**Kick-off: compact reel for vertical jigging**

Boat anglers who drop metal jigs straight down want to set how fast the jig sinks, because fish often take it on the way down. Our dealers have nothing to offer them. We will make a round-bodied multiplier reel, wound with the right hand, that lays its own line. It is a premium product, at 3,000 a year.

**Targets**
- Side held in the palm: no more than 70 mm across.
- Mass: no more than 370 g, greased but without line.
- Line: at least 200 m of 0.23 mm braid, laid to within 1 mm of both flanges without help from the thumb.
- Retrieve: at least 70 cm per handle turn, with the line 0.5 mm below the spool's lip.
- Drag: at least 50 N at the line with a full spool, adjustable during a fight in steps of 5 N or less.
- Winding against 25 N at the line: no more than 50 N at the knob.
- Backward play of the handle: no more than 5 degrees.
- Releasing the spool: one press by the thumb of the rod hand, 15 N at most. Winding engages the drive again within half a turn.
- Sinking control: from free fall to holding a 60 g jig still, spread over at least a quarter turn, and separate from the drag.

**Fits**
- Tubular reel seats of size 18 to 20: foot 60 to 64 mm long and 12 to 16 mm wide at its widest.
- The handle comes off with a 10 mm spanner.

**Environment**
Salt spray, rain and sand, from -10 to 60 °C. Owners rinse and grease their reels.

**Making it**
We have a precision machine shop with turning, milling, gear cutting and grinding. Regular suppliers do moulding, casting, forging, sheet work, springs, heat treatment, plating and anodising. Standard bearings and fasteners are bought.

# The design

**What the line asks of the crank**

Retrieve and drag meet at the handle. With the line at radius r and a gear ratio i, one turn brings in 2πri, so 70 cm needs r × i = 111 mm. A ratio of 5 to 1 would need a line radius of 22 mm. That pushes the line guide outward and takes the body to about 68 mm, which is allowed, but every ring of the frame grows and mass is already tight. I choose 68 teeth on 11, or 6.18 to 1, with a spool 37.2 mm across in a bore of 37.5 mm. Filled to 18.1 mm radius it brings in 2π × 18.1 × 6.18 = 703 mm. A spool of 37 mm would bring in 699 mm, a hair short.

I design the drag for 60 N, to have something over the 50 N asked. The crank then sees 60 N × 18.1 mm × 6.18 = 6.7 N m. Everything from the knob to the anti-reverse must carry that.

A 65 mm handle needs 25 × 18.1 × 6.18 / 65 = 43 N at the knob when winding against 25 N, before friction. At full drag it is 103 N. The handle end of the shaft has flats 4.96 mm apart. Counting only a 4.96 mm round bar inside them, torsion is at most 280 MPa. The knob's pull, 20 mm further out, adds about 170 MPa of bending. Together they equal 510 MPa of tension, and hardened 420 stainless yields above 1,300 MPa.

**Body**

The spool's axis and the worm that guides the line are 24 mm apart. Adding the worm's guard tube and a wall gives a 60 mm body. Frame walls, thumb rest and lower bars are one piece, so that the line guide's bores run through one wall and into the other in one set-up. Die casting would be cheaper per piece, but casting alloys anodise poorly, and salt water makes the anodising matter. At 3,000 a year I use forged 6061 blanks, treated to T6 and machined all over, with cover walls of 1.1 mm and pockets under the covers to save weight.

The spool clears its bore by 0.15 mm all round, less than the thickness of the line. The foot is 7075-T6, 63 × 16 mm, held by four screws.

**Drag**

A lever drag would move the spool along its axis, and I want the spool's ends for the sinking control. So the drag sits in the main gear, under a star on the crank.

One friction face of 18 to 29.6 mm diameter, at a friction of 0.15, would need about 3,050 N of clamping for 50 N at the line. Three faces bring that down: 3 × 0.15 × 1,200 N × 12.1 mm = 6.5 N m, and the PTFE washer under the gear adds a little. The friction washers are phenolic laminate, stacked on the gear's floor with stainless plates keyed by turns to the shaft and to the gear.

Two opposed disc springs give 1,200 N when flat, over 0.7 mm of travel. The star's thread has a pitch of 0.5 mm, so the whole range takes 1.4 turns. Sixteen clicks a turn make steps of 2.7 N. The clamping force closes on itself through the shaft's collar, so the bearings don't carry it. A retainer plate over the lower bearing holds the crank in; I allow 100 N for a tug along its axis.

The gear is C360 brass, the pinion hardened 420. The teeth carry 6.7 N m / 20.4 mm = 330 N over a face of 6.6 mm. I estimate 210 MPa at the root, still to be tested. Straight teeth are simple to hob and put no thrust on a sliding pinion. They run less smoothly than helical ones.

**No slack in the handle**

A ratchet alone would need at least 72 teeth for 5 degrees. I use a bought roller clutch, rated 12 N m, on a hardened sleeve keyed to the shaft. The sleeve's flats allow about 2 degrees of play. Grease or cold can make such a clutch slip, so a sprung pawl on an eight-tooth ratchet backs it up. It then takes 6.7 N m / 11 mm = 610 N. It also clicks during winding, which some owners will dislike.

**Letting the spool go**

The pinion drives a cross pin in the spool shaft through a slot. Lifting it 2.4 mm clears the pin by 0.75 mm, while 4.2 mm of tooth stays in mesh. A pinion running directly on the spool shaft would save two bearings, but the falling jig would then turn the shaft inside a standing pinion and rub. Mine has its own bearings and clears the 3 mm shaft by 0.1 mm all round.

The thumb bar turns a hardened clutch plate through 22 degrees. A glass-filled nylon cam on it lifts an acetal yoke, and a toggle spring holds the plate over. A second pawl then drops onto the ratchet, so that winding kicks the plate back. I estimate up to 74 degrees of handle for that. The slot may need another 180 / 6.18 = 29 degrees to find the pin.

**Braking a falling jig**

A 60 g lead jig pulls about 0.54 N in water, or 9.7 N mm at the spool. I press laminate plates against both ends of the shaft through a screwed cap. A rigid cap would go from free to locked within hundredths of a millimetre, so two thin disc springs sit opposed behind one plate. Holding 60 g takes 9.7 / (2 × 0.15 × 0.9) = 36 N. Such a spring is stiffest at first: it gives 36 N at 0.105 mm of squeeze and 51 N only at 0.20 mm. With a pitch of 0.75 mm, one alone would spread the brake over 50 degrees. Two take 0.21 mm, or 101 degrees.

A lever turns the cap through 140 degrees, or 0.29 mm. At its tight end the pair is squeezed by 0.26 mm and gives 41 N: 2 × 0.15 × 41 N × 0.9 mm = 11.1 N mm, or 0.61 N at the line. The lever sits on twelve flats, so wear is taken up in steps of 0.06 mm. The nearest flats can be 0.03 mm off either way. That leaves at least 0.23 mm to hold the jig, and at most 0.29 mm, which the lever can still let go slack. That holds at 20 °C. The aluminium body grows more than the steel shaft: at 60 °C the squeeze is about 0.035 mm less, and 0.23 mm no longer holds the jig. At -10 °C it is about 0.03 mm more, and 0.29 mm no longer lets go.

**Laying the line**

A worm with a crossed groove moves the carriage 20.9 mm. Disengaging it in free spool would lower friction, but the line could then run off up to 21 mm to one side of the eye. I keep it geared to the spool. Acetal gears turn the worm 12/46 × 12/14 = 0.22 times per spool turn, which lays the line 1.7 mm further each time. I allow 5 N of side force on the carriage and 10 N at the gear teeth.

Worm and follower are hardened 420. The carriage is die-cast zinc, chromed, with a bought ceramic eye.

**Making and assembling**

Spool, shafts, sleeve and cap are turned, with the hardened running fits ground. Star, fall lever, foot and handle arm are milled. Flat plates are laser cut at one thickness each. Small gears, yoke, cam, thumb bar and knob shells are moulded, with walls as even as their jobs allow. Ball bearings, roller clutch, disc springs, standard pins and standard screws are bought.

Into the frame go the clutch plate and thumb bar, foot, line guide, crank with ratchet, and spool. Yoke, pinion, gear and drag stack follow, then the right cover and the left cover with its gears. Cap, lever, star and handle come last. A shim chosen at assembly takes up the tolerance of the drag stack.

**Check against the brief**

- Palm side: met, 60 mm.
- Mass: not shown, with nothing to spare. I estimate 368 g dry, and 2 g of grease, weighed out at assembly, make 370 g. That takes spool flanges only 1.3 mm thick near the rim; 0.5 mm more on each would add about 2 g. Their strength under packed line needs a test. The first greased reel must be weighed and every gram above 370 taken off the frame or the handle arm.
- Line capacity: met. The spool has room for over 17,000 mm³; 200 m takes 10,600 mm³, counted as square strands.
- Laying: met by calculation. The line can lie 1.1 mm to one side in the eye's 2.5 mm bore, and the follower's play in its groove, half of 1.5 − 1.15 mm, adds 0.2 mm, and the worm's end play 0.1 mm. The eye's centre turns back 0.6 mm past each flange, so the line turns back within 1.1 + 0.2 + 0.1 − 0.6 = 0.8 mm of its face, and just within 1 mm where the edge rounds off. With each flange 1 mm further out it would stop 1.8 mm short. As the eye passes the flanges, whether slack line climbs the lip is to be tested. The follower's passage through the returns is to be tested.
- Retrieve: met, 70.3 cm.
- Drag: 60 N by calculation, to be tested, since it rests on the friction of 0.15. Steps: 2.7 N by calculation.
- Knob force: 43 N before friction; the total is to be tested.
- Handle play: about 2 degrees at the sleeve's flats, with the handle nut tight; the clutch's own take-up is to be tested.
- Thumb force: estimated below 10 N even at the bar's far end, to be tested.
- Engaging again: about 103 degrees at worst, to be tested.
- Sinking control: met by calculation only near 20 °C and at a friction of 0.15, with 60 g spread over 101 degrees of the lever. From -10 to 60 °C it is missed unless the cap is set anew. Jig, flats and heat need 0.21 + 0.06 + 0.06 = 0.33 mm, so the lever's swing must grow from 140 to about 160 degrees. There is little to spare: below a friction of about 0.14 the jig can slip until the cap is set tighter, and above 0.16 the spread falls short of a quarter turn. So the friction must be measured before the pitch of the cap's thread is settled. Jigs much over 60 g also need the cap set tighter, which leaves some brake on at the lever's loose end.
- Foot: length met, 63 mm. Its width of 16 mm is met with no margin, so the tolerance may only run downward. Handle nut: met, 10 mm across flats, once the small screw of its lock plate is out.
- Salt, rain, sand and temperature: to be tested. The body isn't watertight and depends on grease, stainless steel and anodising. Cap ring, knob cap and knob core are still bare aluminium and must be anodised too.
- Premium cost: not costed.

Three more weak spots are mine. The 420 sleeve reaches about 55 HRC, which is soft for a roller clutch's track, so its life needs a test. So does the clutch's hold at 6.7 N m: its rating assumes a stiff housing, and the boss round it thins to 1.5 mm of aluminium. And nothing clicks when a fish takes line.

design.py (build123d, millimetres) builds the pieces and their assembly, and ends with product, the parts list, where each made piece names the folder of its shop programs. Its other words: bodies: what moves as one, the first standing still; joins: how the copies of a body hold; joints: a tree, each at 0 in the pose drawn; stops: copies that meet at the end of a range; couples: gears, screws, belts and cables; followers: pushed along until they touch; springs: their two ends; order: each copy with the way it comes from, and how far; show: about six seconds of the product at work; stands: false if it is held, hung or bolted down; mounted: what a wall, door or bench holds; pushed: stays until it is moved on; bends: pressed aside as the other moves; yearly: how many are made in a year; spec: the ratings, loads, sizes and flows of such a product; tolerances: datums, sizes and fits that matter, by piece. Part 1 of 2:

FILE: design.py
"""Round jigging reel with star drag, fall lever and level wind.

Z runs along the spool toward the handle, from the middle of the spool; X points to the rod tip, Y away from the rod.
The clutch is laid out in u, from the spool axis to the drive axis, and v across it; its angles count from u.
"""
import math

from build123d import *


CUT, COMMON = Mode.SUBTRACT, Mode.INTERSECT


def polar(r, angle, about=(0, 0)):
    return about[0] + r * math.cos(math.radians(angle)), about[1] + r * math.sin(math.radians(angle))


def uv(u, v):
    return polar(v, DRIVE_ANGLE + 90, polar(u, DRIVE_ANGLE))


# Body
TILT = 10
BODY_R, BODY_AT, WALL = 30, (0, -1), 1.1
CENTRES, DRIVE_ANGLE, HOUSING_R, BLEND_R = 23.7, -42, 22.4, 4.2
DRIVE_AT = uv(CENTRES, 0)
LEFT, HALF, RECESS, BACK, FLOOR, SPOOL_BORE = -18, 14.5, 16, 16, 20, 37.5  # faces of the frame
WINDOW_R, WINDOW_Y, REST_X = 4.2, (-13, 24.5), (2, 13)  # line window and thumb rest
BAR_Y, BARS_X = -21, (-21, -12, 6, 13)  # lower bars
RING_POCKETS, POCKET_R, POCKET_W = {-HALF - 1.2: [(27, 47), (106, 31), (167, 29), (228, 27), (285, 27)], HALF + 1.3: [(89, 33), (257, 9)]}, 23.4, 7  # floor: start and sweep of each pocket that saves weight
EAR_POCKETS, EAR_POCKET_R, EAR_FLOOR = [(-135, 80), (19, 22)], 16.7, BACK + 1.2
RIM, DOME, SCOOP_Z, SCOOP_R = 26, 30.5, 26.5, 36.5
EDGE, TOP, BEVEL = 33.6, 37.5, 6.5
PLATEAU = [(-11.3, 11.8), (-5, 14.6), (2.5, 14.6)]
DRIVE_BOSS = [(22.6, 41), (21.8, 47), (21, 55.2)]  # diameter and top of each step
BOSS_TOP = DRIVE_BOSS[-1][1]
CEILINGS = (25.2, 33.1, 34.2)
SCREW_R, SCREW_SEAT, SCREW_BORE = 26.7, 24.6, 4.7
RIGHT_SCREWS = [polar(SCREW_R, a, BODY_AT) for a in (136, 243, 24)]
LEFT_SCREWS = [polar(SCREW_R, a, BODY_AT) for a in (90, 210, 330)]
RIGHT_DOWELS = [polar(27.3, a, BODY_AT) for a in (75, 205)]
LEFT_DOWELS = [polar(27.3, a, BODY_AT) for a in (150, 270)]
DOWEL_D, DOWEL_DEPTH, TIGHT = 2.5, 3.6, 0.02  # a pin's hole is TIGHT under size where it is pressed, as much over where it slips
LEFT_FLOOR, LEFT_WELL, LEFT_SUMP, LEFT_RIM, LEFT_DOME = -25, -25.9, -27.1, -26, -28.8
FOOT_X, FOOT_L, FOOT_W, FOOT_T = -6.5, 63, 16, 3.8  # for a tubular reel seat, size 18 to 20
ROD_R, ROD_Z = 10, -12.6  # the hollow under the foot
FOOT_SCREWS = [(x, side * 3.6) for x in (-16.5, 9.5) for side in (1, -1)]
FOOT_SINK = 2.5

# Spool and fall brake
SPOOL_R, ARBOR_R, SPOOL_HALF, SPOOL_BACK, FLANGE = 18.6, 6, 9.3, 11.1, 15.5
SHAFT_ENDS, END_D, SPOOL_SEAT, SPOOL_KNURL = (-25.8, 44.25), 2.995, 6, (-SPOOL_BACK, -4)
PIN_Z, PIN_SEAT, PIN_SEAT_TOP = 19.8, 4.5, 21.2
JOURNAL, LEFT_SEAT, HEAD_SEAT, TAIL_SEAT, ROLLER_SEAT = 5.005, 9.995, 11.995, 10.995, 17.98  # k5, N7 and R6 fits
PLATE_T, END_PLATE_D, LEFT_BEARING_Z, SEAL_Z, CAP_BOSS_TOP = 0.8, 8.4, SHAFT_ENDS[0] + 0.2, 39.7, 43.4
BOSS_THREAD, RING_THREAD = (14, 0.75), (18, 0.5)
CAP_Z, CAP_FLANGE, HUB_TOP, RING_TOP, CAP_TOP, RING_D = 38.3, 40, 42.5, 45.4, 47, 22.4
FLUTES, FLUTE_D, FLUTE_DEPTH = 72, 1.25, 0.15  # the ring's grip
SMALL_DISC = (10, 5.2, 0.25, 0.42)  # disc spring: outside, bore, thickness, height; 0.55 high when free, 41 N as the opposed pair sits
CAP_SEAT = SHAFT_ENDS[1] + PLATE_T + 2 * SMALL_DISC[3]
CAP_FLOOR, CAP_THREAD = SHAFT_ENDS[1] + PLATE_T + 0.1, (SEAL_Z + 1.35, SHAFT_ENDS[1] - 0.25)  # the recess above the floor centres both springs
CAP_FLATS, CAP_AF = 12, 18.3  # the lever lifts off these, so that the cap can be set anew as its plates wear
BOSS_HOLE, STAR_BORE = 14.5, 10.5  # knurled pieces are pressed into these
MARK, MARK_ANGLE = (3.9, 6.1, 0.3), 131  # index mark: from, to, depth
LEVER_ANGLE, LEVER_SWING, LEVER_R, LEVER_HUB_R = 29, 140, 34.5, 11.7
LEVER_KNEE, LEVER_SLOPE, WINDOW_END = 17, 25, 28
PAD_X, PAD_Z, PAD_T, PAD_SCREW_X, PAD_SCREW_TOP = 23.2, 31.5, 1.5, 30.5, 35.3
STOP_R, STOP_ANGLE = 11.3, DRIVE_ANGLE - 35

# Drive and drag
GEAR_MODULE, GEAR_TEETH, PINION_TEETH, GEAR_SHIFT, BACKLASH = 0.6, 68, 11, 0.35, 0.05
TEETH_Z, PINION_Z, NECK_Z, PINION_END = (26.2, 32.8), 18.9, 23.2, 39.4
HEAD_D, TAIL_D, HEAD_BEARING_Z, TAIL_BEARING_Z = 7.98, 4.98, 19.5, 35.4  # the pinion slides in two bearings of its own
SHAFT_D, SHAFT_FLATS, HANDLE_FLATS = 7.96, 6, 5
KEY_HOLE, SLEEVE_HOLE = (SHAFT_D + 0.3, SHAFT_FLATS + 0.2), (SHAFT_D + 0.08, SHAFT_FLATS + 0.06)
STAR_THREAD, NUT_THREAD = (8, 0.5), (7, 0.75)
LOWER_Z, RETAINER_Z, RETAINER_T, RETAINER_R, RETAINER_ANGLE, COLLAR_D = 17.3, 21.3, 0.8, 9.2, DRIVE_ANGLE + 130, 9.8
RETAINERS = [polar(RETAINER_R, RETAINER_ANGLE + a, DRIVE_AT) for a in (0, 180)]
RATCHET_Z, RATCHET_T, RATCHET_R, RATCHET_ROOT, RATCHET_TEETH, RATCHET_TOOTH = 23.2, 1.2, 12, 9.7, 8, 2.6
BASE_T, CARBON_T, STEEL_T, PRESSURE_T, DRAG_D, DRAG_BORE, EAR_R, BAY_R = 0.5, 0.8, 1, 1.5, 29.6, 18, 17, 17.8
GEAR_Z = RATCHET_Z + RATCHET_T + BASE_T
DRAG_Z = GEAR_Z + 2.6
DRAG_STEP = CARBON_T + STEEL_T
PRESSURE_Z = DRAG_Z + 2 * DRAG_STEP + CARBON_T
ROLLER_Z, UPPER_Z = 35, BOSS_TOP - 4
SLEEVE_D, SLEEVE_Z, SLEEVE_TOP, UPPER_SHIM = 11.99, PRESSURE_Z + PRESSURE_T, BOSS_TOP + 0.6, 0.5  # the sleeve, 12 h6, slides in the upper bearing; the shim is chosen to suit the stack
DRAG_DISC = (16, 8.2, 0.9, 1.1)  # 1.25 high when free; 1200 N when flat, for 60 N on the line at a friction of 0.15
PAWL_ANGLE, PAWL_PIVOT, PAWL_EYE, PAWL_ANCHOR, PAWL_HUB, PAWL_T = DRIVE_ANGLE, (14.2, 8.5), (13, 4), (19, 3.3), 7.5, 1.5

# Clutch
SWING, LIFT, PIVOT_D, PAD_TOP = 22, 2.4, 14.6, 23  # a plate turns on a boss round the spool's axis, and its cam lifts the yoke
CLUTCH_R, CLUTCH_T, BEND_R = 14.7, 1.5, 2.25
ARM_ANGLE, ARM_R, ARM_W, ARM_END, THUMB_SCREWS = 198, 26, 8, -9, (-5, 5)
STUDS, STUD_THREAD, STUD_D, STUD_L, STUD_SHOULDER, STUD_RELIEF = [uv(*polar(17, a)) for a in (138, 318)], (3, 0.5), 4.2, 4, 1.7, 1
CAM_Z, SKID_Z, CAM_R, CAM_PEG = FLOOR + CLUTCH_T, FLOOR + CLUTCH_T + 1, (11.3, 11.9, 13.3), polar(12.3, 50)
RAMP = [(88, SKID_Z), (74, SKID_Z + LIFT), (64, SKID_Z + LIFT)]  # toe, crest and end of the flat
POST_R, SKID_R = 9.8, 0.85
POSTS = [(0, side * POST_R) for side in (1, -1)]
YOKE_Z, YOKE_TOP, SPRING_Z = SKID_Z + SKID_R, 25.8, 27.3
TOGGLE_EYE, TOGGLE_ANCHOR = polar(17.5, 74.5), polar(23.5, 84)  # dead centre at 9.5 degrees
KICK_AT, KICK_ANGLE, KICK_SWING, KICK_L, KICK_T = polar(17, 259), -11, 27, 20.2, 2
KICK_EYE, KICK_STOP, KICK_PEG, STOP_PEG, KICK_HOLE = (3.6, -102), (3.8, -38), 2.4, 1.6, 0.6  # places are radius and angle from the kick pawl's finger
KICK_ANCHOR = polar(26.5, 272)  # the spring flips the pawl onto the ratchet past 17.5 degrees, when the spool is already free

# Level wind
WORM_AT, ROD_AT, CARRIAGE_Z, CARRIAGE_HALF, EYE_Y, EYE_BORE = (24, 2.5), (23, -5.5), 8.75, 3.9, 9.8, 4.6
WORM_D, WORM_ROOT, LEAD, TURNS, GROOVE, BLADE = 5.5, 3.7, 7.6, 3, 1.5, (3.36, 1.15)
SWEEP, RETURN = LEAD * TURNS / 2, 90  # the two grooves run into each other over RETURN degrees each
STROKE = 2 * SWEEP - LEAD * RETURN / 360
TUBE_END, TUBE_SLOT, BUSH_L, BUSH_FLANGE = 17.2, 4.2, 3, 0.6
FOLLOWER_THREAD, FOLLOWER_D, FOLLOWER_TOP, HOLLOW_R = (6, 0.75), 3.44, 8.3, 2.5
MODULE, SHIFT, SMALL, WHEEL, IDLER, WORM_TEETH = 0.5, 0.3, 12, 46, 26, 14
WHEEL_Z, IDLER_Z, SMALL_T, IDLER_WEB, GEAR_PIN = -20.9, -23.8, 2.5, 1.6, 2.8
GEAR_SEAT, WORM_END = IDLER_Z - 0.1, LEFT_FLOOR + 0.2
STEPPED_ANGLE = 55
STEPPED_AT = polar(MODULE * (SMALL + WHEEL) / 2, STEPPED_ANGLE)

# Star, handle and knob
STAR_NUT_Z = SLEEVE_TOP + UPPER_SHIM + 2 * DRAG_DISC[3]
STAR_ANGLE, STAR_R, STAR_HUB_R, STAR_BLADE, STAR_KNEE, STAR_Z, STAR_TOP = 78.8, 28.8, 10.3, 2.3, 17.5, BOSS_TOP + 1.4, STAR_NUT_Z + 7.3
STAR_SEAT, STAR_RECESS = STAR_NUT_Z + 0.8, DRAG_DISC[0] + 0.6
CLICK_R, CLICK_HOLES, CLICK_Z, CLICK_T, CLICK_FLOOR, CLICK_L = 7.5, 16, STAR_TOP + 1.1, 0.8, STAR_SEAT + 0.6, 3.6
HANDLE_ANGLE, HANDLE_R, HANDLE_T, HANDLE_HUB_R, HANDLE_DIP = -24.5, 65, 3.5, 10.2, 3.5
HANDLE_Z = CLICK_Z + CLICK_T
NUT_Z, NUT_AF, LOCK_X, LOCK_T = HANDLE_Z + HANDLE_T, 10, 9.5, 1
END_Z, SHAFT_TIP = HANDLE_Z - HANDLE_DIP, NUT_Z + 5.6
KNOB_R, KNOB_Z, KNOB_ANGLE = 19, END_Z + HANDLE_T + 1.4, 81
KNOB_SEAM, KNOB_SEAT, KNOB_TOP = KNOB_Z + 23, KNOB_Z + 29.3, KNOB_Z + 31
KNOB_NECK, KNOB_FRONT, KNOB_TUBE, KNOB_THREAD, CORE_R = KNOB_Z + 4, KNOB_Z + 14.5, KNOB_Z + 27.7, (8, 0.75), 5
CAP_END = KNOB_TUBE - 8.4


def bearing_of(a, b):
    return math.degrees(math.atan2(b[1] - a[1], b[0] - a[0]))


def idler_place():
    a, b, c = MODULE * (SMALL + IDLER) / 2, MODULE * (IDLER + WORM_TEETH) / 2, math.dist(STEPPED_AT, WORM_AT)
    return polar(a, bearing_of(STEPPED_AT, WORM_AT) - math.degrees(math.acos((a * a + c * c - b * b) / (2 * a * c))), STEPPED_AT)


def by_pawl(x, y):
    return polar(y, PAWL_ANGLE + 90, polar(x, PAWL_ANGLE, DRIVE_AT))


IDLER_AT = idler_place()
STUD_SEATS = [*[(place, FLOOR) for place in STUDS], (by_pawl(*PAWL_PIVOT), PAD_TOP)]
ANCHORS, ANCHOR_Z = {1.1: [uv(*TOGGLE_ANCHOR)], 0.6: [uv(*KICK_ANCHOR), by_pawl(*PAWL_ANCHOR)]}, FLOOR - 3  # the legs of the wire springs turn in these holes


# Features that many pieces share

def outline(*corners):
    """A polygon; a third number rounds that corner."""
    with BuildSketch(mode=Mode.PRIVATE) as s:
        Polygon(*[c[:2] for c in corners], align=None)
        for x, y, r in (c for c in corners if len(c) == 3):
            fillet(s.vertices().sort_by_distance((x, y, 0))[0], r)
    return s.sketch


def both_sides(*half):
    """Corners mirrored about X."""
    return [(c[0], -c[1], *c[2:]) for c in half] + [c for c in half[::-1] if c[1]]


def lies_on(vertex, centre, r):
    return abs(math.dist((vertex.X, vertex.Y), centre) - r) < 0.01


def at_junction(vertex):
    return lies_on(vertex, BODY_AT, BODY_R) and lies_on(vertex, DRIVE_AT, HOUSING_R)


def disc(d, z0, z1, *places, mode=Mode.ADD):
    with Locations(*[(x, y, (z0 + z1) / 2) for x, y in places or [(0, 0)]]):
        Cylinder(d / 2, abs(z1 - z0), mode=mode)


def hole(d, z0, z1, *places):
    disc(d, z0, z1, *places, mode=CUT)


def slab(sketch, z0, z1, plane=Plane.XY, mode=Mode.ADD, taper=0):
    extrude(plane.offset(z0) * sketch, abs(z1 - z0), dir=plane.z_dir * math.copysign(1, z1 - z0), taper=taper, mode=mode)


def turned(*profile, at=(0, 0), mode=Mode.ADD):
    """Revolves corners (radius, z) about an axis along Z."""
    revolve(Pos(*at) * (Plane.XZ * outline(*profile)), Axis((*at, 0), (0, 0, 1)), mode=mode)


def rectangle(x0, y0, x1, y1, r=None):
    return outline(*[(x, y, r) if r else (x, y) for x, y in ((x0, y0), (x1, y0), (x1, y1), (x0, y1))])


def dome(r, rim, crown, at=(0, 0)):
    """A spherical cap on a circle of radius r."""
    rise = crown - rim
    ball = (r * r + rise * rise) / (2 * rise)
    with BuildPart(mode=Mode.PRIVATE) as cap:
        disc(2 * r, rim, rim + 2 * rise, at)
        with Locations((*at, crown - ball)):
            Sphere(abs(ball), rotation=(0, math.copysign(90, rise), 0), mode=COMMON)
    add(cap.part)


def teeth(count, shift, backlash, module=MODULE):
    """Involute teeth of 20 degrees, the first on X."""
    pitch, pressure = module * count / 2, math.radians(20)
    base, tip, root = pitch * math.cos(pressure), pitch + module * (1 + shift), pitch - module * (1.25 - shift)

    def half(r):
        roll = math.acos(min(base / r, 1))
        thick = (math.pi / 2 + 2 * shift * math.tan(pressure) - backlash / module) / count
        return math.degrees(thick + math.tan(pressure) - pressure - math.tan(roll) + roll)

    foot = root + 0.2
    radii = (foot, (max(base, foot) + tip) / 2, tip)
    with BuildLine(mode=Mode.PRIVATE) as tooth:
        for side in (-1, 1):
            ThreePointArc(*[polar(r, side * half(r)) for r in radii])
        RadiusArc(polar(tip, -half(tip)), polar(tip, half(tip)), -tip)
        ThreePointArc(polar(foot, half(foot)), polar(root, 180 / count), polar(foot, 360 / count - half(foot)))
    with BuildSketch(mode=Mode.PRIVATE) as s:
        make_face([edge.rotate(Axis.Z, 360 * k / count) for k in range(count) for edge in tooth.edges()])
    return s.sketch


def two_flats(d, across):
    with BuildSketch(mode=Mode.PRIVATE) as s:
        Circle(d / 2)
        Rectangle(d + 1, across, mode=COMMON)
    return s.sketch


def teardrop(big, small, length):
    """Circles of two radii, the small one along X, and their tangents."""
    lean = math.degrees(math.acos((big - small) / length))
    with BuildSketch(mode=Mode.PRIVATE) as s:
        Circle(big)
        with Locations((length, 0)):
            Circle(small)
        add(outline(*both_sides(polar(big, lean), polar(small, lean, (length, 0)))))
    return s.sketch


def arc_slot(r, start, sweep, width):
    with BuildLine(mode=Mode.PRIVATE) as path:
        CenterArc((0, 0), r, start, sweep)
    with BuildSketch(mode=Mode.PRIVATE) as s:
        SlotArc(path.wire(), width)
    return s.sketch


def retainer_outline():
    with BuildSketch(mode=Mode.PRIVATE) as s:
        with PolarLocations(0, 2):
            add(teardrop(7.7, 2.7, RETAINER_R))
    return s.sketch


def arm_slot():
    """The way of the thumb bar's arm through the frame's wall."""
    return arc_slot(ARM_R - CLUTCH_T, DRIVE_ANGLE + ARM_ANGLE - 7, SWING + 14, 5.2)


def frame_pockets():
    return ([(arc_slot(POCKET_R, *arc, POCKET_W), floor) for floor, arcs in RING_POCKETS.items() for arc in arcs]
            + [(Pos(*DRIVE_AT) * arc_slot(EAR_POCKET_R, *arc, POCKET_W), EAR_FLOOR) for arc in EAR_POCKETS])


def body_outline(housing=False):
    with BuildSketch(mode=Mode.PRIVATE) as s:
        with Locations(BODY_AT):
            Circle(BODY_R)
        if housing:
            with Locations(DRIVE_AT):
                Circle(HOUSING_R)
            fillet(s.vertices().filter_by(at_junction), BLEND_R)
    return s.sketch


def cover_room(shape, screws, dowels):
    """The room inside a cover, round the bosses of its screws and dowels."""
    with BuildSketch(mode=Mode.PRIVATE) as s:
        add(shape)
        offset(amount=-WALL)
        for places, r in ((screws, 3.3), (dowels, 2.3)):
            for at in places:
                with Locations(at):
                    Circle(r, mode=CUT)
                fillet([v for v in s.vertices() if lies_on(v, at, r) and math.dist((v.X, v.Y), BODY_AT) > BODY_R - WALL - 0.01], 2.1)
    return s.sketch


def plateau_outline():
    """The raised part of the right cover, round the clutch and the main gear."""
    waist, axis = PLATEAU[-1], (CENTRES, 0)
    touch = polar(HOUSING_R, bearing_of(axis, waist) - math.degrees(math.acos(HOUSING_R / math.dist(axis, waist))), axis)
    corners = both_sides(*PLATEAU[::-1])
    with BuildSketch(mode=Mode.PRIVATE) as s:
        with BuildLine():
            Polyline((touch[0], -touch[1]), *corners, touch)
            ThreePointArc(touch, (CENTRES + HOUSING_R, 0), (touch[0], -touch[1]))
        make_face()
        fillet([v for v in s.vertices() if abs(v.X - waist[0]) < 0.01], 14)
    return Rot(0, 0, DRIVE_ANGLE) * s.sketch

# Body

def make_frame():
    with BuildPart() as p:
        slab(body_outline(), LEFT, BACK)
        slab(body_outline(housing=True), BACK, FLOOR)
        hole(SPOOL_BORE, LEFT, RECESS)
        far = BODY_R + 2
        slab(rectangle(WINDOW_Y[0], -HALF, WINDOW_Y[1], HALF, WINDOW_R), -far, far, Plane.YZ, CUT)
        slab(rectangle(BARS_X[1], -HALF, BARS_X[2], HALF, WINDOW_R), 0, far, Plane.XZ, CUT)
        for box in ((-far, 0, REST_X[0], far), (REST_X[1], 0, far, far), (-far, -far, BARS_X[0], 0), (BARS_X[3], -far, far, 0), (-far, -far, far, BAR_Y)):
            slab(rectangle(*box), -HALF, HALF, mode=CUT)
        disc(PIVOT_D, HALF, PAD_TOP)
        disc(PAWL_HUB, FLOOR, PAD_TOP, by_pawl(*PAWL_PIVOT))
        slab(Pos(*DRIVE_AT) * Rot(0, 0, RETAINER_ANGLE) * retainer_outline(), FLOOR, RETAINER_Z)
        hole(11, HALF, PAD_TOP)  # bearing MR115
        hole(HEAD_SEAT, HEAD_BEARING_Z, PAD_TOP)  # bearing MR128
        for d, z in ((13, LOWER_Z), (10, LOWER_Z - 0.3), (6.4, LOWER_Z - 2)):  # bearing 695, room for its inner ring and for the end screw
            hole(d, z, RETAINER_Z, DRIVE_AT)
        hole(2.5, HALF, FLOOR, *RIGHT_SCREWS)
        hole(2.5, BACK + 0.6, RETAINER_Z, *RETAINERS)
        hole(STUD_THREAD[0], HALF, FLOOR, *STUDS)
        hole(STUD_THREAD[0], ANCHOR_Z, PAD_TOP, by_pawl(*PAWL_PIVOT))
        for place, z in STUD_SEATS:  # clears the run-out of the stud's thread
            hole(STUD_THREAD[0] + 0.3, z - STUD_RELIEF, z, place)
        hole(DOWEL_D - TIGHT, HALF, FLOOR, *[uv(*at) for at in POSTS])
        hole(2.5, LEFT, -HALF, *LEFT_SCREWS)
        hole(DOWEL_D - TIGHT, FLOOR - DOWEL_DEPTH, FLOOR, *RIGHT_DOWELS)
        hole(DOWEL_D - TIGHT, LEFT, -HALF, *LEFT_DOWELS)
        for d, places in ANCHORS.items():
            hole(d, ANCHOR_Z, FLOOR, *places)
        slab(arm_slot(), HALF, FLOOR, mode=CUT)
        for shape, floor in frame_pockets():
            slab(shape, floor, math.copysign(FLOOR, floor), mode=CUT)
        hole(8, LEFT, TUBE_END + BUSH_FLANGE, WORM_AT)
        hole(3 + TIGHT, LEFT, 0, ROD_AT)
        hole(3 - TIGHT, 0, FLOOR, ROD_AT)
        with Locations(*[Plane.XZ.offset(-BAR_Y) * Pos(x, z) for x, z in FOOT_SCREWS]):
            Hole(1.25, depth=9)
    return p.part

def make_right_cover():
    with BuildPart(mode=Mode.PRIVATE) as crescent:
        disc(2 * BODY_R, FLOOR, RIM, BODY_AT)
        dome(BODY_R, RIM, DOME, BODY_AT)
        with BuildSketch(mode=Mode.PRIVATE) as scoop:
            with Locations(DRIVE_AT):
                Circle(SCOOP_R)
            add(plateau_outline(), mode=CUT)
            add(Rot(0, 0, DRIVE_ANGLE) * rectangle(-20, -PLATEAU[0][1], 0, PLATEAU[0][1]), mode=CUT)
            fillet([v for v in scoop.vertices() if lies_on(v, DRIVE_AT, SCOOP_R) and math.hypot(v.X, v.Y) < BODY_R], 1.65)  # room for the cutter
        slab(scoop.sketch, SCOOP_Z, DOME, mode=CUT)
    with BuildPart() as p:
        slab(plateau_outline(), FLOOR, TOP)
        face = p.faces().sort_by(Axis.Z)[-1]
        chamfer(face.edges(), BEVEL, TOP - EDGE, reference=face)
        add(crescent.part)
        fillet([e for e in p.edges().filter_by(Axis.Z) if at_junction(e.center())], BLEND_R)
        turned((0, EDGE), (-PLATEAU[0][0] - 0.2, EDGE), (BOSS_HOLE / 2 + 1.5, TOP), (0, TOP))  # a collar holds the cap boss all round
        for d, top in DRIVE_BOSS:
            disc(d, TOP, top, DRIVE_AT)
        chamfer(p.edges().sort_by(Axis.Z)[-1], 0.5)
        slab(cover_room(body_outline(housing=True), RIGHT_SCREWS, RIGHT_DOWELS), FLOOR, CEILINGS[0], mode=CUT)
        with BuildSketch(mode=Mode.PRIVATE) as room:
            add(plateau_outline())
            offset(amount=-WALL - 0.1)
            fillet([v for v in room.vertices() if v.X * DRIVE_AT[0] + v.Y * DRIVE_AT[1] < -2 * CENTRES], 2.1)
        slab(room.sketch, FLOOR, CEILINGS[1], mode=CUT)
        hole(36.4, FLOOR, CEILINGS[2], DRIVE_AT)
        hole(BOSS_HOLE + 1.5, FLOOR, CEILINGS[2])
        hole(15, FLOOR, ROLLER_Z, DRIVE_AT)
        hole(ROLLER_SEAT, ROLLER_Z, BOSS_TOP, DRIVE_AT)  # roller clutch HF1216
        hole(17.995, UPPER_Z, BOSS_TOP, DRIVE_AT)  # bearing 6701
        hole(BOSS_HOLE, FLOOR, TOP)
        hole(DOWEL_D - TIGHT, FLOOR, TOP, polar(STOP_R, STOP_ANGLE))
        hole(2.7, FLOOR, SCREW_SEAT, *RIGHT_SCREWS)
        hole(SCREW_BORE, SCREW_SEAT, DOME, *RIGHT_SCREWS)
        hole(DOWEL_D + TIGHT, FLOOR, FLOOR + DOWEL_DEPTH, *RIGHT_DOWELS)
    return p.part


def make_left_cover():
    with BuildPart() as p:
        slab(body_outline(), LEFT, LEFT_RIM)
        dome(BODY_R, LEFT_RIM, LEFT_DOME, BODY_AT)
        slab(cover_room(body_outline(), LEFT_SCREWS, LEFT_DOWELS), LEFT, LEFT_FLOOR, mode=CUT)
        hole(44, LEFT_WELL, LEFT_FLOOR, BODY_AT)
        hole(23, LEFT_SUMP, LEFT_WELL)
        disc(12.4, LEFT_SUMP, WHEEL_Z - 0.5)
        disc(5, LEFT_WELL, GEAR_SEAT, STEPPED_AT, IDLER_AT)
        hole(LEFT_SEAT, LEFT_BEARING_Z, LEFT)  # bearing MR103
        hole(END_PLATE_D + 0.2, SHAFT_ENDS[0] - PLATE_T, LEFT)
        hole(2, IDLER_Z - DOWEL_DEPTH, LEFT, STEPPED_AT, IDLER_AT)
        hole(DOWEL_D + TIGHT, LEFT - DOWEL_DEPTH, LEFT, *LEFT_DOWELS)
        hole(2.7, -SCREW_SEAT, LEFT, *LEFT_SCREWS)
        hole(SCREW_BORE, LEFT_DOME, -SCREW_SEAT, *LEFT_SCREWS)
    return p.part


def make_foot():
    """Z is up, from the face that lies on the frame's bars."""
    rear, front = FOOT_X - FOOT_L / 2, FOOT_X + FOOT_L / 2
    with BuildPart() as p:
        slab(outline(*both_sides((rear, 5, 3), (BARS_X[0] - 3, 6.3, 5), (BARS_X[0], FOOT_W / 2, 4), (BARS_X[3], FOOT_W / 2, 4), (BARS_X[3] + 3, 6.3, 5), (front, 5, 3))), -FOOT_T, 0)
        for tip, root in ((rear, BARS_X[0]), (front, BARS_X[3])):  # tapered tongues for the hoods
            taper = outline((tip, -1.6), (root + math.copysign(3.5, tip), -0.35, 4), (root, 2.4), (root, 4), (tip, 4))
            revolve(Plane.XZ * taper, Axis((0, 0, ROD_Z), (1, 0, 0)), mode=CUT)
        with Locations((FOOT_X, 0, ROD_Z)):
            Cylinder(ROD_R, FOOT_L, rotation=(0, 90, 0), mode=CUT)
        with Locations(*[Pos(x, y, -FOOT_SINK - 0.2) * Rot(180, 0, 0) for x, y in FOOT_SCREWS]):
            CounterSinkHole(1.35, 3, depth=FOOT_T, counter_sink_angle=90)
    return p.part


# Spool and fall brake

def make_spool():
    flange = [(ARBOR_R, SPOOL_HALF, 1.5), (SPOOL_R - 0.4, SPOOL_HALF + 0.5, 0.8), (SPOOL_R, HALF + 0.1), (SPOOL_R, FLANGE), (SPOOL_R - 1.1, FLANGE),
              (SPOOL_R - 1.5, SPOOL_BACK, 0.5), (SPOOL_SEAT / 2, SPOOL_BACK)]
    with BuildPart() as p:
        turned(*both_sides(*flange))
    return p.part


def make_spool_shaft():
    (left, right), gear = SHAFT_ENDS, WHEEL_Z + SMALL_T
    with BuildPart() as p:
        for d, z0, z1 in ((END_D, left, right), (3.16, WHEEL_Z, gear), (5, gear, -HALF), (SPOOL_SEAT + 1, -HALF, -SPOOL_BACK), (SPOOL_SEAT + 0.06, *SPOOL_KNURL),
                          (SPOOL_SEAT - 0.02, SPOOL_KNURL[1], HALF), (JOURNAL, HALF, HALF + 4), (PIN_SEAT, HALF + 4, PIN_SEAT_TOP)):
            disc(d, z0, z1)
        chamfer([p.edges().sort_by(Axis.Z)[k] for k in (0, -1)], 0.15)
        with Locations((0, 0, PIN_Z)):
            Cylinder(0.75, 6, rotation=(0, 90, 0), mode=CUT)
    return p.part


def washer(outer, inner, thickness):
    with BuildPart() as p:
        disc(outer, 0, thickness)
        if inner:
            hole(inner, 0, thickness)
    return p.part


def make_friction_plate():
    return washer(BOSS_THREAD[0] - 1, 0, PLATE_T)


def make_end_plate():
    return washer(END_PLATE_D, 0, PLATE_T)


def make_cap_boss():
    seat, top, r, knurl = CEILINGS[2], CAP_BOSS_TOP, BOSS_THREAD[0] / 2, BOSS_HOLE / 2 + 0.03
    with BuildPart() as p:
        turned((0, seat - 0.8), (7.8, seat - 0.8), (7.8, seat), (knurl, seat), (knurl, TOP), (r + 0.15, TOP + 0.3), (r + 0.15, SEAL_Z - 0.9), (6.3, SEAL_Z - 0.9),
               (6.3, SEAL_Z + 0.9), (r, SEAL_Z + 0.9), (r, top - 0.5), (r - 0.5, top), (0, top))
        hole(TAIL_SEAT, seat - 0.8, TAIL_BEARING_Z + 4)  # bearing MR115
        hole(9.4, seat, top)
    return p.part


def cap_flats(across):
    with BuildSketch(mode=Mode.PRIVATE) as s:
        RegularPolygon(across / 2, CAP_FLATS, major_radius=False)
        fillet(s.vertices(), 2.2)
    return s.sketch


def make_tension_cap():
    """X points along the fall lever."""
    r, seat = RING_THREAD[0] / 2, HUB_TOP - 0.3
    with BuildPart() as p:
        turned((0, CAP_Z), (9.9, CAP_Z), (9.9, CAP_FLANGE), (r - 0.4, CAP_FLANGE), (r - 0.4, seat + 1), (r, seat + 1), (r, RING_TOP),
               (r - 0.8, CAP_TOP - 0.4), (7.4, CAP_TOP - 0.4), (7.1, CAP_TOP), (0, CAP_TOP))
        slab(cap_flats(CAP_AF), CAP_FLANGE, seat)
        turned((0, CAP_Z), (7.7, CAP_Z), (7.5, CAP_Z + 0.4), (7.5, CAP_THREAD[0]), (0, CAP_THREAD[0]), mode=CUT)
        hole(BOSS_THREAD[0], *CAP_THREAD)
        hole(BOSS_THREAD[0] - BOSS_THREAD[1], CAP_Z, CAP_FLOOR)
        hole(SMALL_DISC[0] + 0.2, CAP_Z, CAP_SEAT)
        start, end, depth = MARK
        with BuildSketch(mode=Mode.PRIVATE) as mark:
            SlotCenterPoint(((start + end) / 2, 0), (end, 0), 2 * depth)
        slab(Rot(0, 0, MARK_ANGLE - LEVER_ANGLE) * mark.sketch, CAP_TOP, CAP_TOP - depth + 0.05, mode=CUT, taper=45)
    return p.part


def make_cap_ring():
    r, bore = RING_D / 2, RING_THREAD[0] / 2
    with BuildPart() as p:
        turned((bore, HUB_TOP), (r, HUB_TOP), (r, RING_TOP - 0.9), (r - 0.9, RING_TOP), (bore, RING_TOP))
        hole(FLUTE_D, HUB_TOP, RING_TOP, *[polar(r + FLUTE_D / 2 - FLUTE_DEPTH, 360 * k / FLUTES) for k in range(FLUTES)])
    return p.part


def lever_top(x):
    return HUB_TOP - max(x - LEVER_KNEE, 0) * math.tan(math.radians(LEVER_SLOPE))


def lever_window():
    return outline(*both_sides((13, 5, 3.8), (WINDOW_END, 3.8, 2.4)))


def make_fall_lever():
    tip, under = LEVER_R + 1, HUB_TOP - CAP_Z - 0.4
    step = WINDOW_END - 1
    with BuildPart() as p:
        with BuildSketch() as plan:
            Circle(LEVER_HUB_R)
            add(outline(*both_sides((0, 9), (LEVER_R - 3, 8.3, 2), (LEVER_R, 6.6))))
            fillet([v for v in plan.vertices() if 5 < v.X < LEVER_HUB_R], 8)
            with Locations((LEVER_R + 14.5, 0)):
                Circle(16, mode=CUT)
            fillet(plan.vertices().group_by(Axis.X)[-1], 0.8)
            add(lever_window(), mode=CUT)
        slab(plan.sketch, PAD_Z, HUB_TOP)
        side = outline((-13, CAP_Z), (LEVER_KNEE + 1, CAP_Z, 6), (step, lever_top(step) - under, 3.2), (step + 1.5, PAD_Z), (tip, PAD_Z), (tip, lever_top(tip)), (LEVER_KNEE, HUB_TOP, 10), (-13, HUB_TOP))
        slab(side, -13, 13, Plane.XZ, COMMON)
        with BuildPart(mode=Mode.PRIVATE) as bevel:  # along both flanks
            for x, y in ((9, 9.6), (LEVER_KNEE, 7.3), (tip, 6.4)):
                with BuildSketch(Plane.YZ.offset(x)):
                    Polygon((y - 1, lever_top(x) + 1), (y + 3, lever_top(x) - 3), (y + 3, lever_top(x) + 1), align=None)
            loft(ruled=True)
        add([bevel.part, bevel.part.mirror(Plane.XZ)], mode=CUT)
        slab(cap_flats(CAP_AF + 0.1), CAP_Z, HUB_TOP, mode=CUT)
        hole(20, CAP_Z, CAP_FLANGE)
        pin, last = math.degrees(math.asin(DOWEL_D / 2 / STOP_R)), STOP_ANGLE - LEVER_ANGLE  # the notch for the stop pin
        slab(outline((0, 0), *[polar(20, a) for a in (last - LEVER_SWING - pin, last - LEVER_SWING / 2, last + pin)]).faces()[0], CAP_Z, CAP_FLANGE, mode=CUT)
        hole(2, PAD_Z, PAD_SCREW_TOP, (PAD_SCREW_X, 0))
    return p.part


def make_lever_pad():
    with BuildPart() as p:
        with BuildSketch(Plane.XY.offset(PAD_Z)):  # this key stands in the lever's window
            add(lever_window())
            offset(amount=-0.15)
            add(rectangle(0, -6, PAD_X, 6), mode=CUT)
        extrude(amount=1.6)
        slab(rectangle(PAD_X, -5, LEVER_R - 1.2, 5, 0.8), PAD_Z - PAD_T, PAD_Z)
        hole(2.2, PAD_Z - PAD_T, PAD_Z, (PAD_SCREW_X, 0))
    return p.part


# Drive and drag

def make_drive_shaft():
    tip, collar, r, star, nut = SHAFT_TIP, RETAINER_Z + 0.5, SHAFT_D / 2, STAR_THREAD[0] / 2, NUT_THREAD[0] / 2
    with BuildPart() as p:
        turned((0, LOWER_Z), (2.3, LOWER_Z), (JOURNAL / 2, LOWER_Z + 0.2), (JOURNAL / 2, RETAINER_Z), (3.4, RETAINER_Z), (3.4, collar), (COLLAR_D / 2, collar), (COLLAR_D / 2, RATCHET_Z),
               (r, RATCHET_Z), (r, STAR_NUT_Z - 1.5), (star, STAR_NUT_Z - 1.5), (star, CLICK_Z), (nut, CLICK_Z), (nut, tip - 0.5), (nut - 0.5, tip), (0, tip))
        for across, z in ((SHAFT_FLATS, RATCHET_Z), (HANDLE_FLATS, CLICK_Z)):
            for side in (1, -1):
                slab(rectangle(-5, side * (across / 2 - 0.02), 5, side * 6), z, tip, mode=CUT)
        hole(3, LOWER_Z, LOWER_Z + 5)  # for the end screw
        hole(2.5, LOWER_Z, LOWER_Z + 6)
    return p.part


def make_retainer():
    """Holds the lower bearing's outer ring all round, and with it the crank."""
    with BuildPart() as p:
        slab(retainer_outline(), 0, RETAINER_T)
        hole(11, 0, RETAINER_T)
        hole(2.7, 0, RETAINER_T, (RETAINER_R, 0), (-RETAINER_R, 0))
    return p.part


def make_main_gear():
    with BuildPart() as p:
        slab(teeth(GEAR_TEETH, -GEAR_SHIFT, BACKLASH, GEAR_MODULE), *TEETH_Z)
        disc(2 * RATCHET_R, GEAR_Z + 0.4, TEETH_Z[0])  # keeps the kick pawl's finger down
        disc(18, GEAR_Z, TEETH_Z[0])
        hole(8, GEAR_Z, DRAG_Z)
        hole(DRAG_D + 0.4, DRAG_Z, TEETH_Z[1])
        slab(rectangle(-EAR_R - 0.3, -3.1, EAR_R + 0.3, 3.1, 1.1), DRAG_Z + DRAG_STEP, TEETH_Z[1], mode=CUT)
        for start in (30, 104, 210, 284):  # bays save weight; the lands between them centre the washers
            slab(arc_slot(BAY_R - 2.5, start, 46, 5), DRAG_Z, TEETH_Z[1], mode=CUT)
    return p.part


def make_pinion():
    head, tail = HEAD_D / 2, TAIL_D / 2
    with BuildPart() as p:
        turned((0, PINION_Z), (head - 0.3, PINION_Z), (head, PINION_Z + 0.3), (head, NECK_Z - 0.3), (head - 0.3, NECK_Z), (tail, NECK_Z), (tail, PINION_END - 0.3),
               (tail - 0.3, PINION_END), (0, PINION_END))
        slab(teeth(PINION_TEETH, GEAR_SHIFT, BACKLASH, GEAR_MODULE), *TEETH_Z)
        hole(3.2, PINION_Z, PINION_END)  # clear of the spool's shaft
        hole(PIN_SEAT + 0.3, PINION_Z, PIN_SEAT_TOP + 0.3)
        slab(rectangle(-5, -0.85, 5, 0.85), PINION_Z, PIN_Z + 1, mode=CUT)
    return p.part


def make_base_washer():
    return washer(18, 8.2, BASE_T)


def make_drag_washer():
    return washer(DRAG_D, DRAG_BORE, CARBON_T)


def keyed(d, thickness):
    with BuildPart() as p:
        disc(d, 0, thickness)
        slab(two_flats(*KEY_HOLE), 0, thickness, mode=CUT)
    return p.part


def make_keyed_washer():
    return keyed(DRAG_D, STEEL_T)


def make_pressure_plate():
    return keyed(DRAG_D, PRESSURE_T)


def make_eared_washer():
    with BuildPart() as p:
        disc(DRAG_D, 0, STEEL_T)
        slab(rectangle(-EAR_R, -2.95, EAR_R, 2.95, 1), 0, STEEL_T)
        hole(DRAG_BORE - 1, 0, STEEL_T)
    return p.part


def make_sleeve():
    with BuildPart() as p:
        disc(SLEEVE_D, SLEEVE_Z, SLEEVE_TOP)
        chamfer(p.edges().sort_by(Axis.Z)[-1], 0.3)
        slab(two_flats(*SLEEVE_HOLE), SLEEVE_Z, SLEEVE_TOP, mode=CUT)
    return p.part

def make_ratchet():
    """One flank of a tooth stops against the pawl, the other drives the kick pawl."""
    with BuildPart() as p:
        with BuildSketch():
            Circle(RATCHET_ROOT)
            with PolarLocations(RATCHET_ROOT, RATCHET_TEETH, PAWL_ANGLE - 7.5 - HANDLE_ANGLE):
                Rectangle(6, RATCHET_TOOTH)
            Circle(RATCHET_R, mode=COMMON)
            add(two_flats(*KEY_HOLE), mode=CUT)
        extrude(amount=RATCHET_T)
    return p.part


def make_pawl():
    """Drawn about the drive axis."""
    with BuildPart() as p:
        disc(PAWL_HUB, 0, PAWL_T, PAWL_PIVOT)
        slab(outline((RATCHET_ROOT + 0.02, 0.15), (RATCHET_R + 1.5, 0.15, 1), *[polar(PAWL_HUB / 2 - 0.05, a, PAWL_PIVOT) for a in (-25, 225)], (11.2, 4.6)), 0, PAWL_T)
        hole(STUD_D + 0.3, 0, PAWL_T, PAWL_PIVOT)
        hole(1.2, 0, PAWL_T, polar(0.33, bearing_of(PAWL_EYE, PAWL_ANCHOR), PAWL_EYE))  # the spring's leg lies against its far side
    return p.part


def bow_spring(wire, span, reach, short, long, r):
    """A wire bow along Y with a leg down at each end: the short one at the origin, the long one span along X."""
    straight = reach - span / 2
    with BuildPart() as p:
        with BuildLine() as path:
            FilletPolyline((0, 0, -short), (0, 0, 0), (0, straight, 0), radius=r)
            ThreePointArc((0, straight, 0), (span / 2, reach, 0), (span, straight, 0))
            FilletPolyline((span, straight, 0), (span, 0, 0), (span, 0, -long), radius=r)
        with BuildSketch(Plane.XY.offset(-short)):
            Circle(wire / 2)
        sweep(path=path.wire())
    return p.part


PAWL_BOW = dict(wire=0.5, span=math.dist(PAWL_EYE, PAWL_ANCHOR), reach=11, short=2.1, long=8, r=1)
PAWL_SPRING_Z, PAWL_SQUEEZE = RATCHET_Z + RATCHET_T + 1, 1.3  # its span is so much wider when free


def make_pawl_spring():
    return bow_spring(**PAWL_BOW).mirror(Plane.XZ)


def make_stud():
    """A shoulder screw; two hold the clutch plate down and one carries the pawl."""
    r, pitch, top = STUD_THREAD[0] / 2, STUD_THREAD[1], STUD_SHOULDER + 1
    blank = r - 0.325 * pitch  # the thread is rolled up from this radius
    with BuildPart() as p:
        turned((0, -STUD_L), (r, -STUD_L), (r, -pitch), (blank, -pitch), (blank, 0), (STUD_D / 2, 0), (STUD_D / 2, STUD_SHOULDER),
               (3.5, STUD_SHOULDER), (3.5, top - 0.4), (3.1, top), (0, top))
        slab(rectangle(-4, -0.4, 4, 0.4), top - 0.6, top, mode=CUT)
    return p.part

# Clutch

def clutch_plan(reach):
    """The clutch plate, with its arm laid flat out to reach."""
    play = math.degrees(0.15 / POST_R)
    with BuildSketch(mode=Mode.PRIVATE) as s:
        Circle(CLUTCH_R)
        add(Rot(0, 0, ARM_ANGLE) * rectangle(0, -ARM_W / 2, reach, ARM_W / 2))
        for end, width in ((KICK_AT, 5), (TOGGLE_EYE, 3.6)):
            SlotCenterPoint((end[0] / 2, end[1] / 2), end, width)
        fillet([v for v in s.vertices() if lies_on(v, (0, 0), CLUTCH_R) and abs(v.Y) > 0.01], 1)
        for angle in (90, 270):  # the ends of these slots stop against the yoke's posts
            add(arc_slot(POST_R, angle - SWING + play, SWING - 2 * play, DOWEL_D + 0.3), mode=CUT)
        for at, d in (((0, 0), PIVOT_D + 0.2), (KICK_AT, KICK_PEG + 0.2), (CAM_PEG, STOP_PEG + 0.2), (polar(0.1, bearing_of(TOGGLE_EYE, TOGGLE_ANCHOR), TOGGLE_EYE), 1.2)):
            with Locations(at):
                Circle(d / 2, mode=CUT)
    return s.sketch


def make_clutch_plate():
    bend, arm = ARM_R - CLUTCH_T - BEND_R, Plane.XZ.rotated((0, 0, ARM_ANGLE))
    with BuildPart() as p:
        slab(clutch_plan(bend), FLOOR, CAM_Z)
        slab(outline((bend - 1, FLOOR), (ARM_R - CLUTCH_T, FLOOR, BEND_R), (ARM_R - CLUTCH_T, ARM_END), (ARM_R, ARM_END), (ARM_R, CAM_Z, BEND_R + CLUTCH_T), (bend - 1, CAM_Z)),
             -ARM_W / 2, ARM_W / 2, arm)
        with Locations(*[Rot(0, 0, ARM_ANGLE) * Pos(ARM_R, 0, z) for z in THUMB_SCREWS]):
            Cylinder(1.25, 4, rotation=(0, 90, 0), mode=CUT)
    return p.part


def by_kick(r, angle):
    return polar(r, KICK_ANGLE + angle, KICK_AT)


def make_clutch_cam():
    ring, inner, outer = CAM_R
    with BuildPart() as p:
        for turn in (0, 180):
            for angle, z in RAMP:
                with BuildSketch(Plane.XZ.rotated((0, 0, angle + turn))):
                    add(rectangle(ring - 1, CAM_Z, outer + 1, z))
            loft(ruled=True)
        turned((inner, CAM_Z), (outer, CAM_Z), (outer, TOP), (inner, TOP), mode=COMMON)
        turned((ring, CAM_Z), (outer, CAM_Z), (outer, SKID_Z), (ring, SKID_Z))
        for length, angle in (KICK_STOP, (4.5, 0)):  # the pad on which the kick pawl swings
            slab(Pos(*KICK_AT) * Rot(0, 0, KICK_ANGLE + angle) * teardrop(2.4, 1.1, length), CAM_Z, PAD_TOP)
        slab(Rot(0, 0, bearing_of((0, 0), KICK_AT)) * rectangle(inner, -2, math.hypot(*KICK_AT), 2), CAM_Z, SKID_Z)
        disc(KICK_PEG, FLOOR + 0.2, PAD_TOP + KICK_T, KICK_AT)
        disc(STOP_PEG, PAD_TOP, PAD_TOP + KICK_T, by_kick(*KICK_STOP))
        disc(STOP_PEG, FLOOR + 0.2, CAM_Z, CAM_PEG)
    return p.part


def make_kick_pawl():
    """Drawn about its peg. The cam's stop peg stands between the finger's back and the lobe of the spring's eye."""
    (r, angle), eye = KICK_STOP, polar(*KICK_EYE)
    back = polar(r, angle)[1] + STOP_PEG / 2
    with BuildPart() as p:
        with BuildSketch():
            Circle(2.6)
            with Locations(eye):
                Circle(math.dist(eye, polar(r, angle - KICK_SWING)) - STOP_PEG / 2)
            add(outline((0, back), (6, back), (KICK_L - 1.4, -3, 0.4), (KICK_L + 0.2, 0.6, 0.3), (0, 1.8)))
        extrude(amount=KICK_T)
        hole(KICK_PEG + 0.2, 0, KICK_T)
        hole(KICK_HOLE, 0, KICK_T, eye)
    return p.part


def hairpin(wire, span, reach, r, turns, **_):
    """Of a torsion spring: where its first leg meets the coil, the coil's angle, and its rise."""
    centre = (span / 2, reach)
    touch = polar(r, bearing_of(centre, (0, 0)) - math.degrees(math.acos(r / math.hypot(*centre))), centre)
    angle = 360 * turns + 2 * bearing_of((0, 0), touch)
    return touch, angle, 1.1 * wire * angle / 360


def torsion_spring(wire, span, reach, r, turns, first, last):
    """Its coil lies toward Y. The lower leg ends in a tang down to first, at the origin; the upper one in a tang to last, span along X."""
    (x, y), _, rise = hairpin(wire, span, reach, r, turns)
    with BuildPart() as p:
        with Locations((span / 2, reach, -0.52 * wire)):
            add(washer(2 * r + 1.04 * wire, 2 * r - 1.04 * wire, rise + 1.04 * wire))
        for leg in (((0, 0, first), (0, 0, 0), (x, y, 0)), ((span, 0, last), (span, 0, rise), (span - x, y, rise))):
            with BuildLine() as path:
                FilletPolyline(*leg, radius=1.2 * wire)
            with BuildSketch(Plane(leg[0])):
                Circle(wire / 2)
            sweep(path=path.wire())
    return p.part


KICK_LEG = polar(0.1, bearing_of(KICK_ANCHOR, by_kick(*KICK_EYE)), by_kick(*KICK_EYE))  # against the far side of its eye
TOGGLE_Z, TOGGLE_SQUEEZE, KICK_SPRING_Z, KICK_SQUEEZE = FLOOR + 1.3, 2.1, FLOOR + 0.6, 1.3  # the spans are so much wider when free
TOGGLE_COIL = dict(wire=1, span=math.dist(TOGGLE_ANCHOR, TOGGLE_EYE), reach=5.9, r=2.8, turns=2, first=-4.1, last=-1.1)
KICK_COIL = dict(wire=0.4, span=math.dist(KICK_ANCHOR, KICK_LEG), reach=3.4, r=1.7, turns=3, first=-3.4, last=4.2)


def make_toggle_spring():
    return torsion_spring(**TOGGLE_COIL).mirror(Plane.XZ)


def make_kick_spring():
    return torsion_spring(**KICK_COIL)


def make_thumb_bar():
    """X runs along the spool, Z out from the clutch plate's arm."""
    half, screws = HALF - 0.5, [(x, 0) for x in THUMB_SCREWS]
    with BuildPart() as p:
        slab(rectangle(-half, -6, half, 6, 2.5), 0, 10, taper=2)
        slab(outline((-7, 0), (7, 0), (7, 3), (2.2, 6.8, 8), (-1.8, 8.4, 2.5), (-7, 4.6)), -half, half, Plane.YZ, COMMON)
        with BuildPart(mode=CUT):
            slab(rectangle(-half + 1.8, -4.2, half - 1.8, 4.2, 1.2), 0, 8, taper=2)
            slab(outline((-5, 0), (5, 0), (5, 2.4), (1.3, 5.3, 6), (-1.6, 6.4, 1), (-5, 3.9)), -half, half, Plane.YZ, COMMON)
            for x in THUMB_SCREWS:
                slab(rectangle(x - 0.55, -6, x + 0.55, 6), 0, 8, mode=CUT, taper=-0.6)
            with Locations(*[(*at, 4) for at in screws]):
                Cone(2.1, 2.25, 8, mode=CUT)
        hole(1.7, 0, 5.4, *screws)
    return p.part


def make_yoke():
    with BuildPart() as p:
        slab(outline(*both_sides((-6.2, 3, 2), (-2.2, POST_R), (2.2, POST_R), (1.8, 2))), YOKE_Z, YOKE_TOP)
        disc(4.8, YOKE_Z, SPRING_Z, *POSTS)
        with BuildSketch(Plane.XY.offset(YOKE_TOP)):
            Circle(4.4)
            add(rectangle(1.8, -5, 5, 5), mode=CUT)
        extrude(amount=TEETH_Z[0] - 0.15 - YOKE_TOP)
        for side in (1, -1):  # round-nosed skids ride on the cam
            slab(rectangle(-SKID_R, side * (POST_R + 1.5), SKID_R, side * (CAM_R[2] - 0.2)), YOKE_Z, YOKE_TOP)
            with Locations((0, side * (CAM_R[1] + CAM_R[2] - 0.2) / 2, YOKE_Z)):
                Cylinder(SKID_R, CAM_R[2] - CAM_R[1] - 0.2, rotation=(90, 0, 0))
        hole(5.5, YOKE_Z, TEETH_Z[0])
        slab(rectangle(0, -2.75, 5, 2.75), YOKE_Z, TEETH_Z[0], mode=CUT)
        hole(2.7, YOKE_Z, SPRING_Z, *POSTS)
    return p.part


YOKE_COIL = dict(wire=0.35, outer=3.8, active_coils=5, free_length=7.3, fitted_length=round(CEILINGS[1] - SPRING_Z, 2))
CLICK_TIP = CLICK_Z + 0.2
CLICK_COIL = dict(wire=0.2, outer=1.9, active_coils=6, free_length=5.2, fitted_length=round(CLICK_TIP - CLICK_L - CLICK_FLOOR, 2))


def coil(wire, outer, fitted_length, **_):
    return washer(outer, outer - 2 * wire, fitted_length)


def make_yoke_spring():
    return coil(**YOKE_COIL)


def make_click_spring():
    return coil(**CLICK_COIL)


# Level wind

def small_gear(count, shift, bore):
    with BuildPart() as p:
        slab(teeth(count, shift, 0.07), 0, SMALL_T)
        hole(bore, 0, SMALL_T)
    return p.part


def make_spool_gear():
    return small_gear(SMALL, SHIFT, 3.1)


def make_idler():
    with BuildPart() as p:
        add(small_gear(IDLER, -SHIFT, GEAR_PIN + 0.2))
        hole(5, IDLER_WEB, SMALL_T)
    return p.part


def make_worm_gear():
    return small_gear(WORM_TEETH, SHIFT, 3.1)


def make_stepped_gear():
    step = WHEEL_Z - IDLER_Z
    with BuildPart() as p:
        slab(teeth(SMALL, SHIFT, 0.07), 0, step)
        slab(teeth(WHEEL, -SHIFT, 0.07), step, step + SMALL_T)
        hole(GEAR_PIN + 0.2, 0, step + SMALL_T)
    return p.part


def gear_stud(top):
    """Pressed home to its shoulder, it leaves 0.15 of play over a gear that reaches up to top."""
    head = top + 0.15 - GEAR_SEAT
    with BuildPart() as p:
        turned((0, -2.8), (0.7, -2.8), (1.01, -2.4), (1.01, 0), (GEAR_PIN / 2, 0), (GEAR_PIN / 2, head), (2.25, head), (2.25, head + 0.8, 0.4), (0, head + 0.8))
    return p.part


def make_gear_stud():
    return gear_stud(WHEEL_Z + SMALL_T)


def make_idler_stud():
    return gear_stud(IDLER_Z + IDLER_WEB)


def groove_z(angle):
    """The middle of the worm's groove, so many degrees from its left end. It turns back on a parabola."""
    angle = min(abs(angle), 720 * TURNS - abs(angle))
    end = min(angle, 360 * TURNS - angle)
    run = end if end > RETURN else (end * end / RETURN + RETURN) / 2
    return math.copysign(SWEEP - LEAD * run / 360, angle - 180 * TURNS)


def make_worm():
    """Its groove is chased with a relieved blade, in one thread cut there and back."""
    section = rectangle(WORM_ROOT / 2 - 0.3, -GROOVE / 2, WORM_D / 2 + 0.4, GROOVE / 2)
    with BuildPart() as p:
        turned(*both_sides((WORM_ROOT / 2, SWEEP + 1), (WORM_D / 2, SWEEP + 1)))
        for start in range(-RETURN, 720 * TURNS - RETURN, 180):
            loft([Pos(0, 0, groove_z(a)) * Rot(0, 0, a) * (Plane.XZ * section) for a in range(start, start + 181, 15)], mode=CUT)
        for d, z0, z1 in ((WORM_ROOT, -SWEEP - 1, SWEEP + 1), (WORM_D, LEFT + BUSH_L + 0.1, -SWEEP - 1), (WORM_D, SWEEP + 1, TUBE_END - BUSH_L - 0.1),
                          (3.95, IDLER_Z + SMALL_T, -SWEEP - 1), (3.95, SWEEP + 1, TUBE_END), (3.16, WORM_END, IDLER_Z + SMALL_T)):
            disc(d, z0, z1)
        chamfer([p.edges().sort_by(Axis.Z)[k] for k in (0, -1)], 0.3)
    return p.part


def make_guard_tube():
    with BuildPart() as p:
        turned((3, LEFT), (4.025, LEFT), (4.025, -HALF - 0.5), (3.975, -HALF), (3.975, TUBE_END - 0.3), (3.7, TUBE_END), (3, TUBE_END))
        with BuildSketch(Plane.YZ):
            SlotCenterToCenter(STROKE + 0.6, TUBE_SLOT, rotation=90)
        extrude(amount=5, mode=CUT)
    return p.part


def make_worm_bush():
    with BuildPart() as p:
        turned((2.05, -BUSH_FLANGE), (3.8, -BUSH_FLANGE), (3.8, 0), (3.04, 0), (3.04, BUSH_L - 0.4), (2.8, BUSH_L), (2.05, BUSH_L))
    return p.part
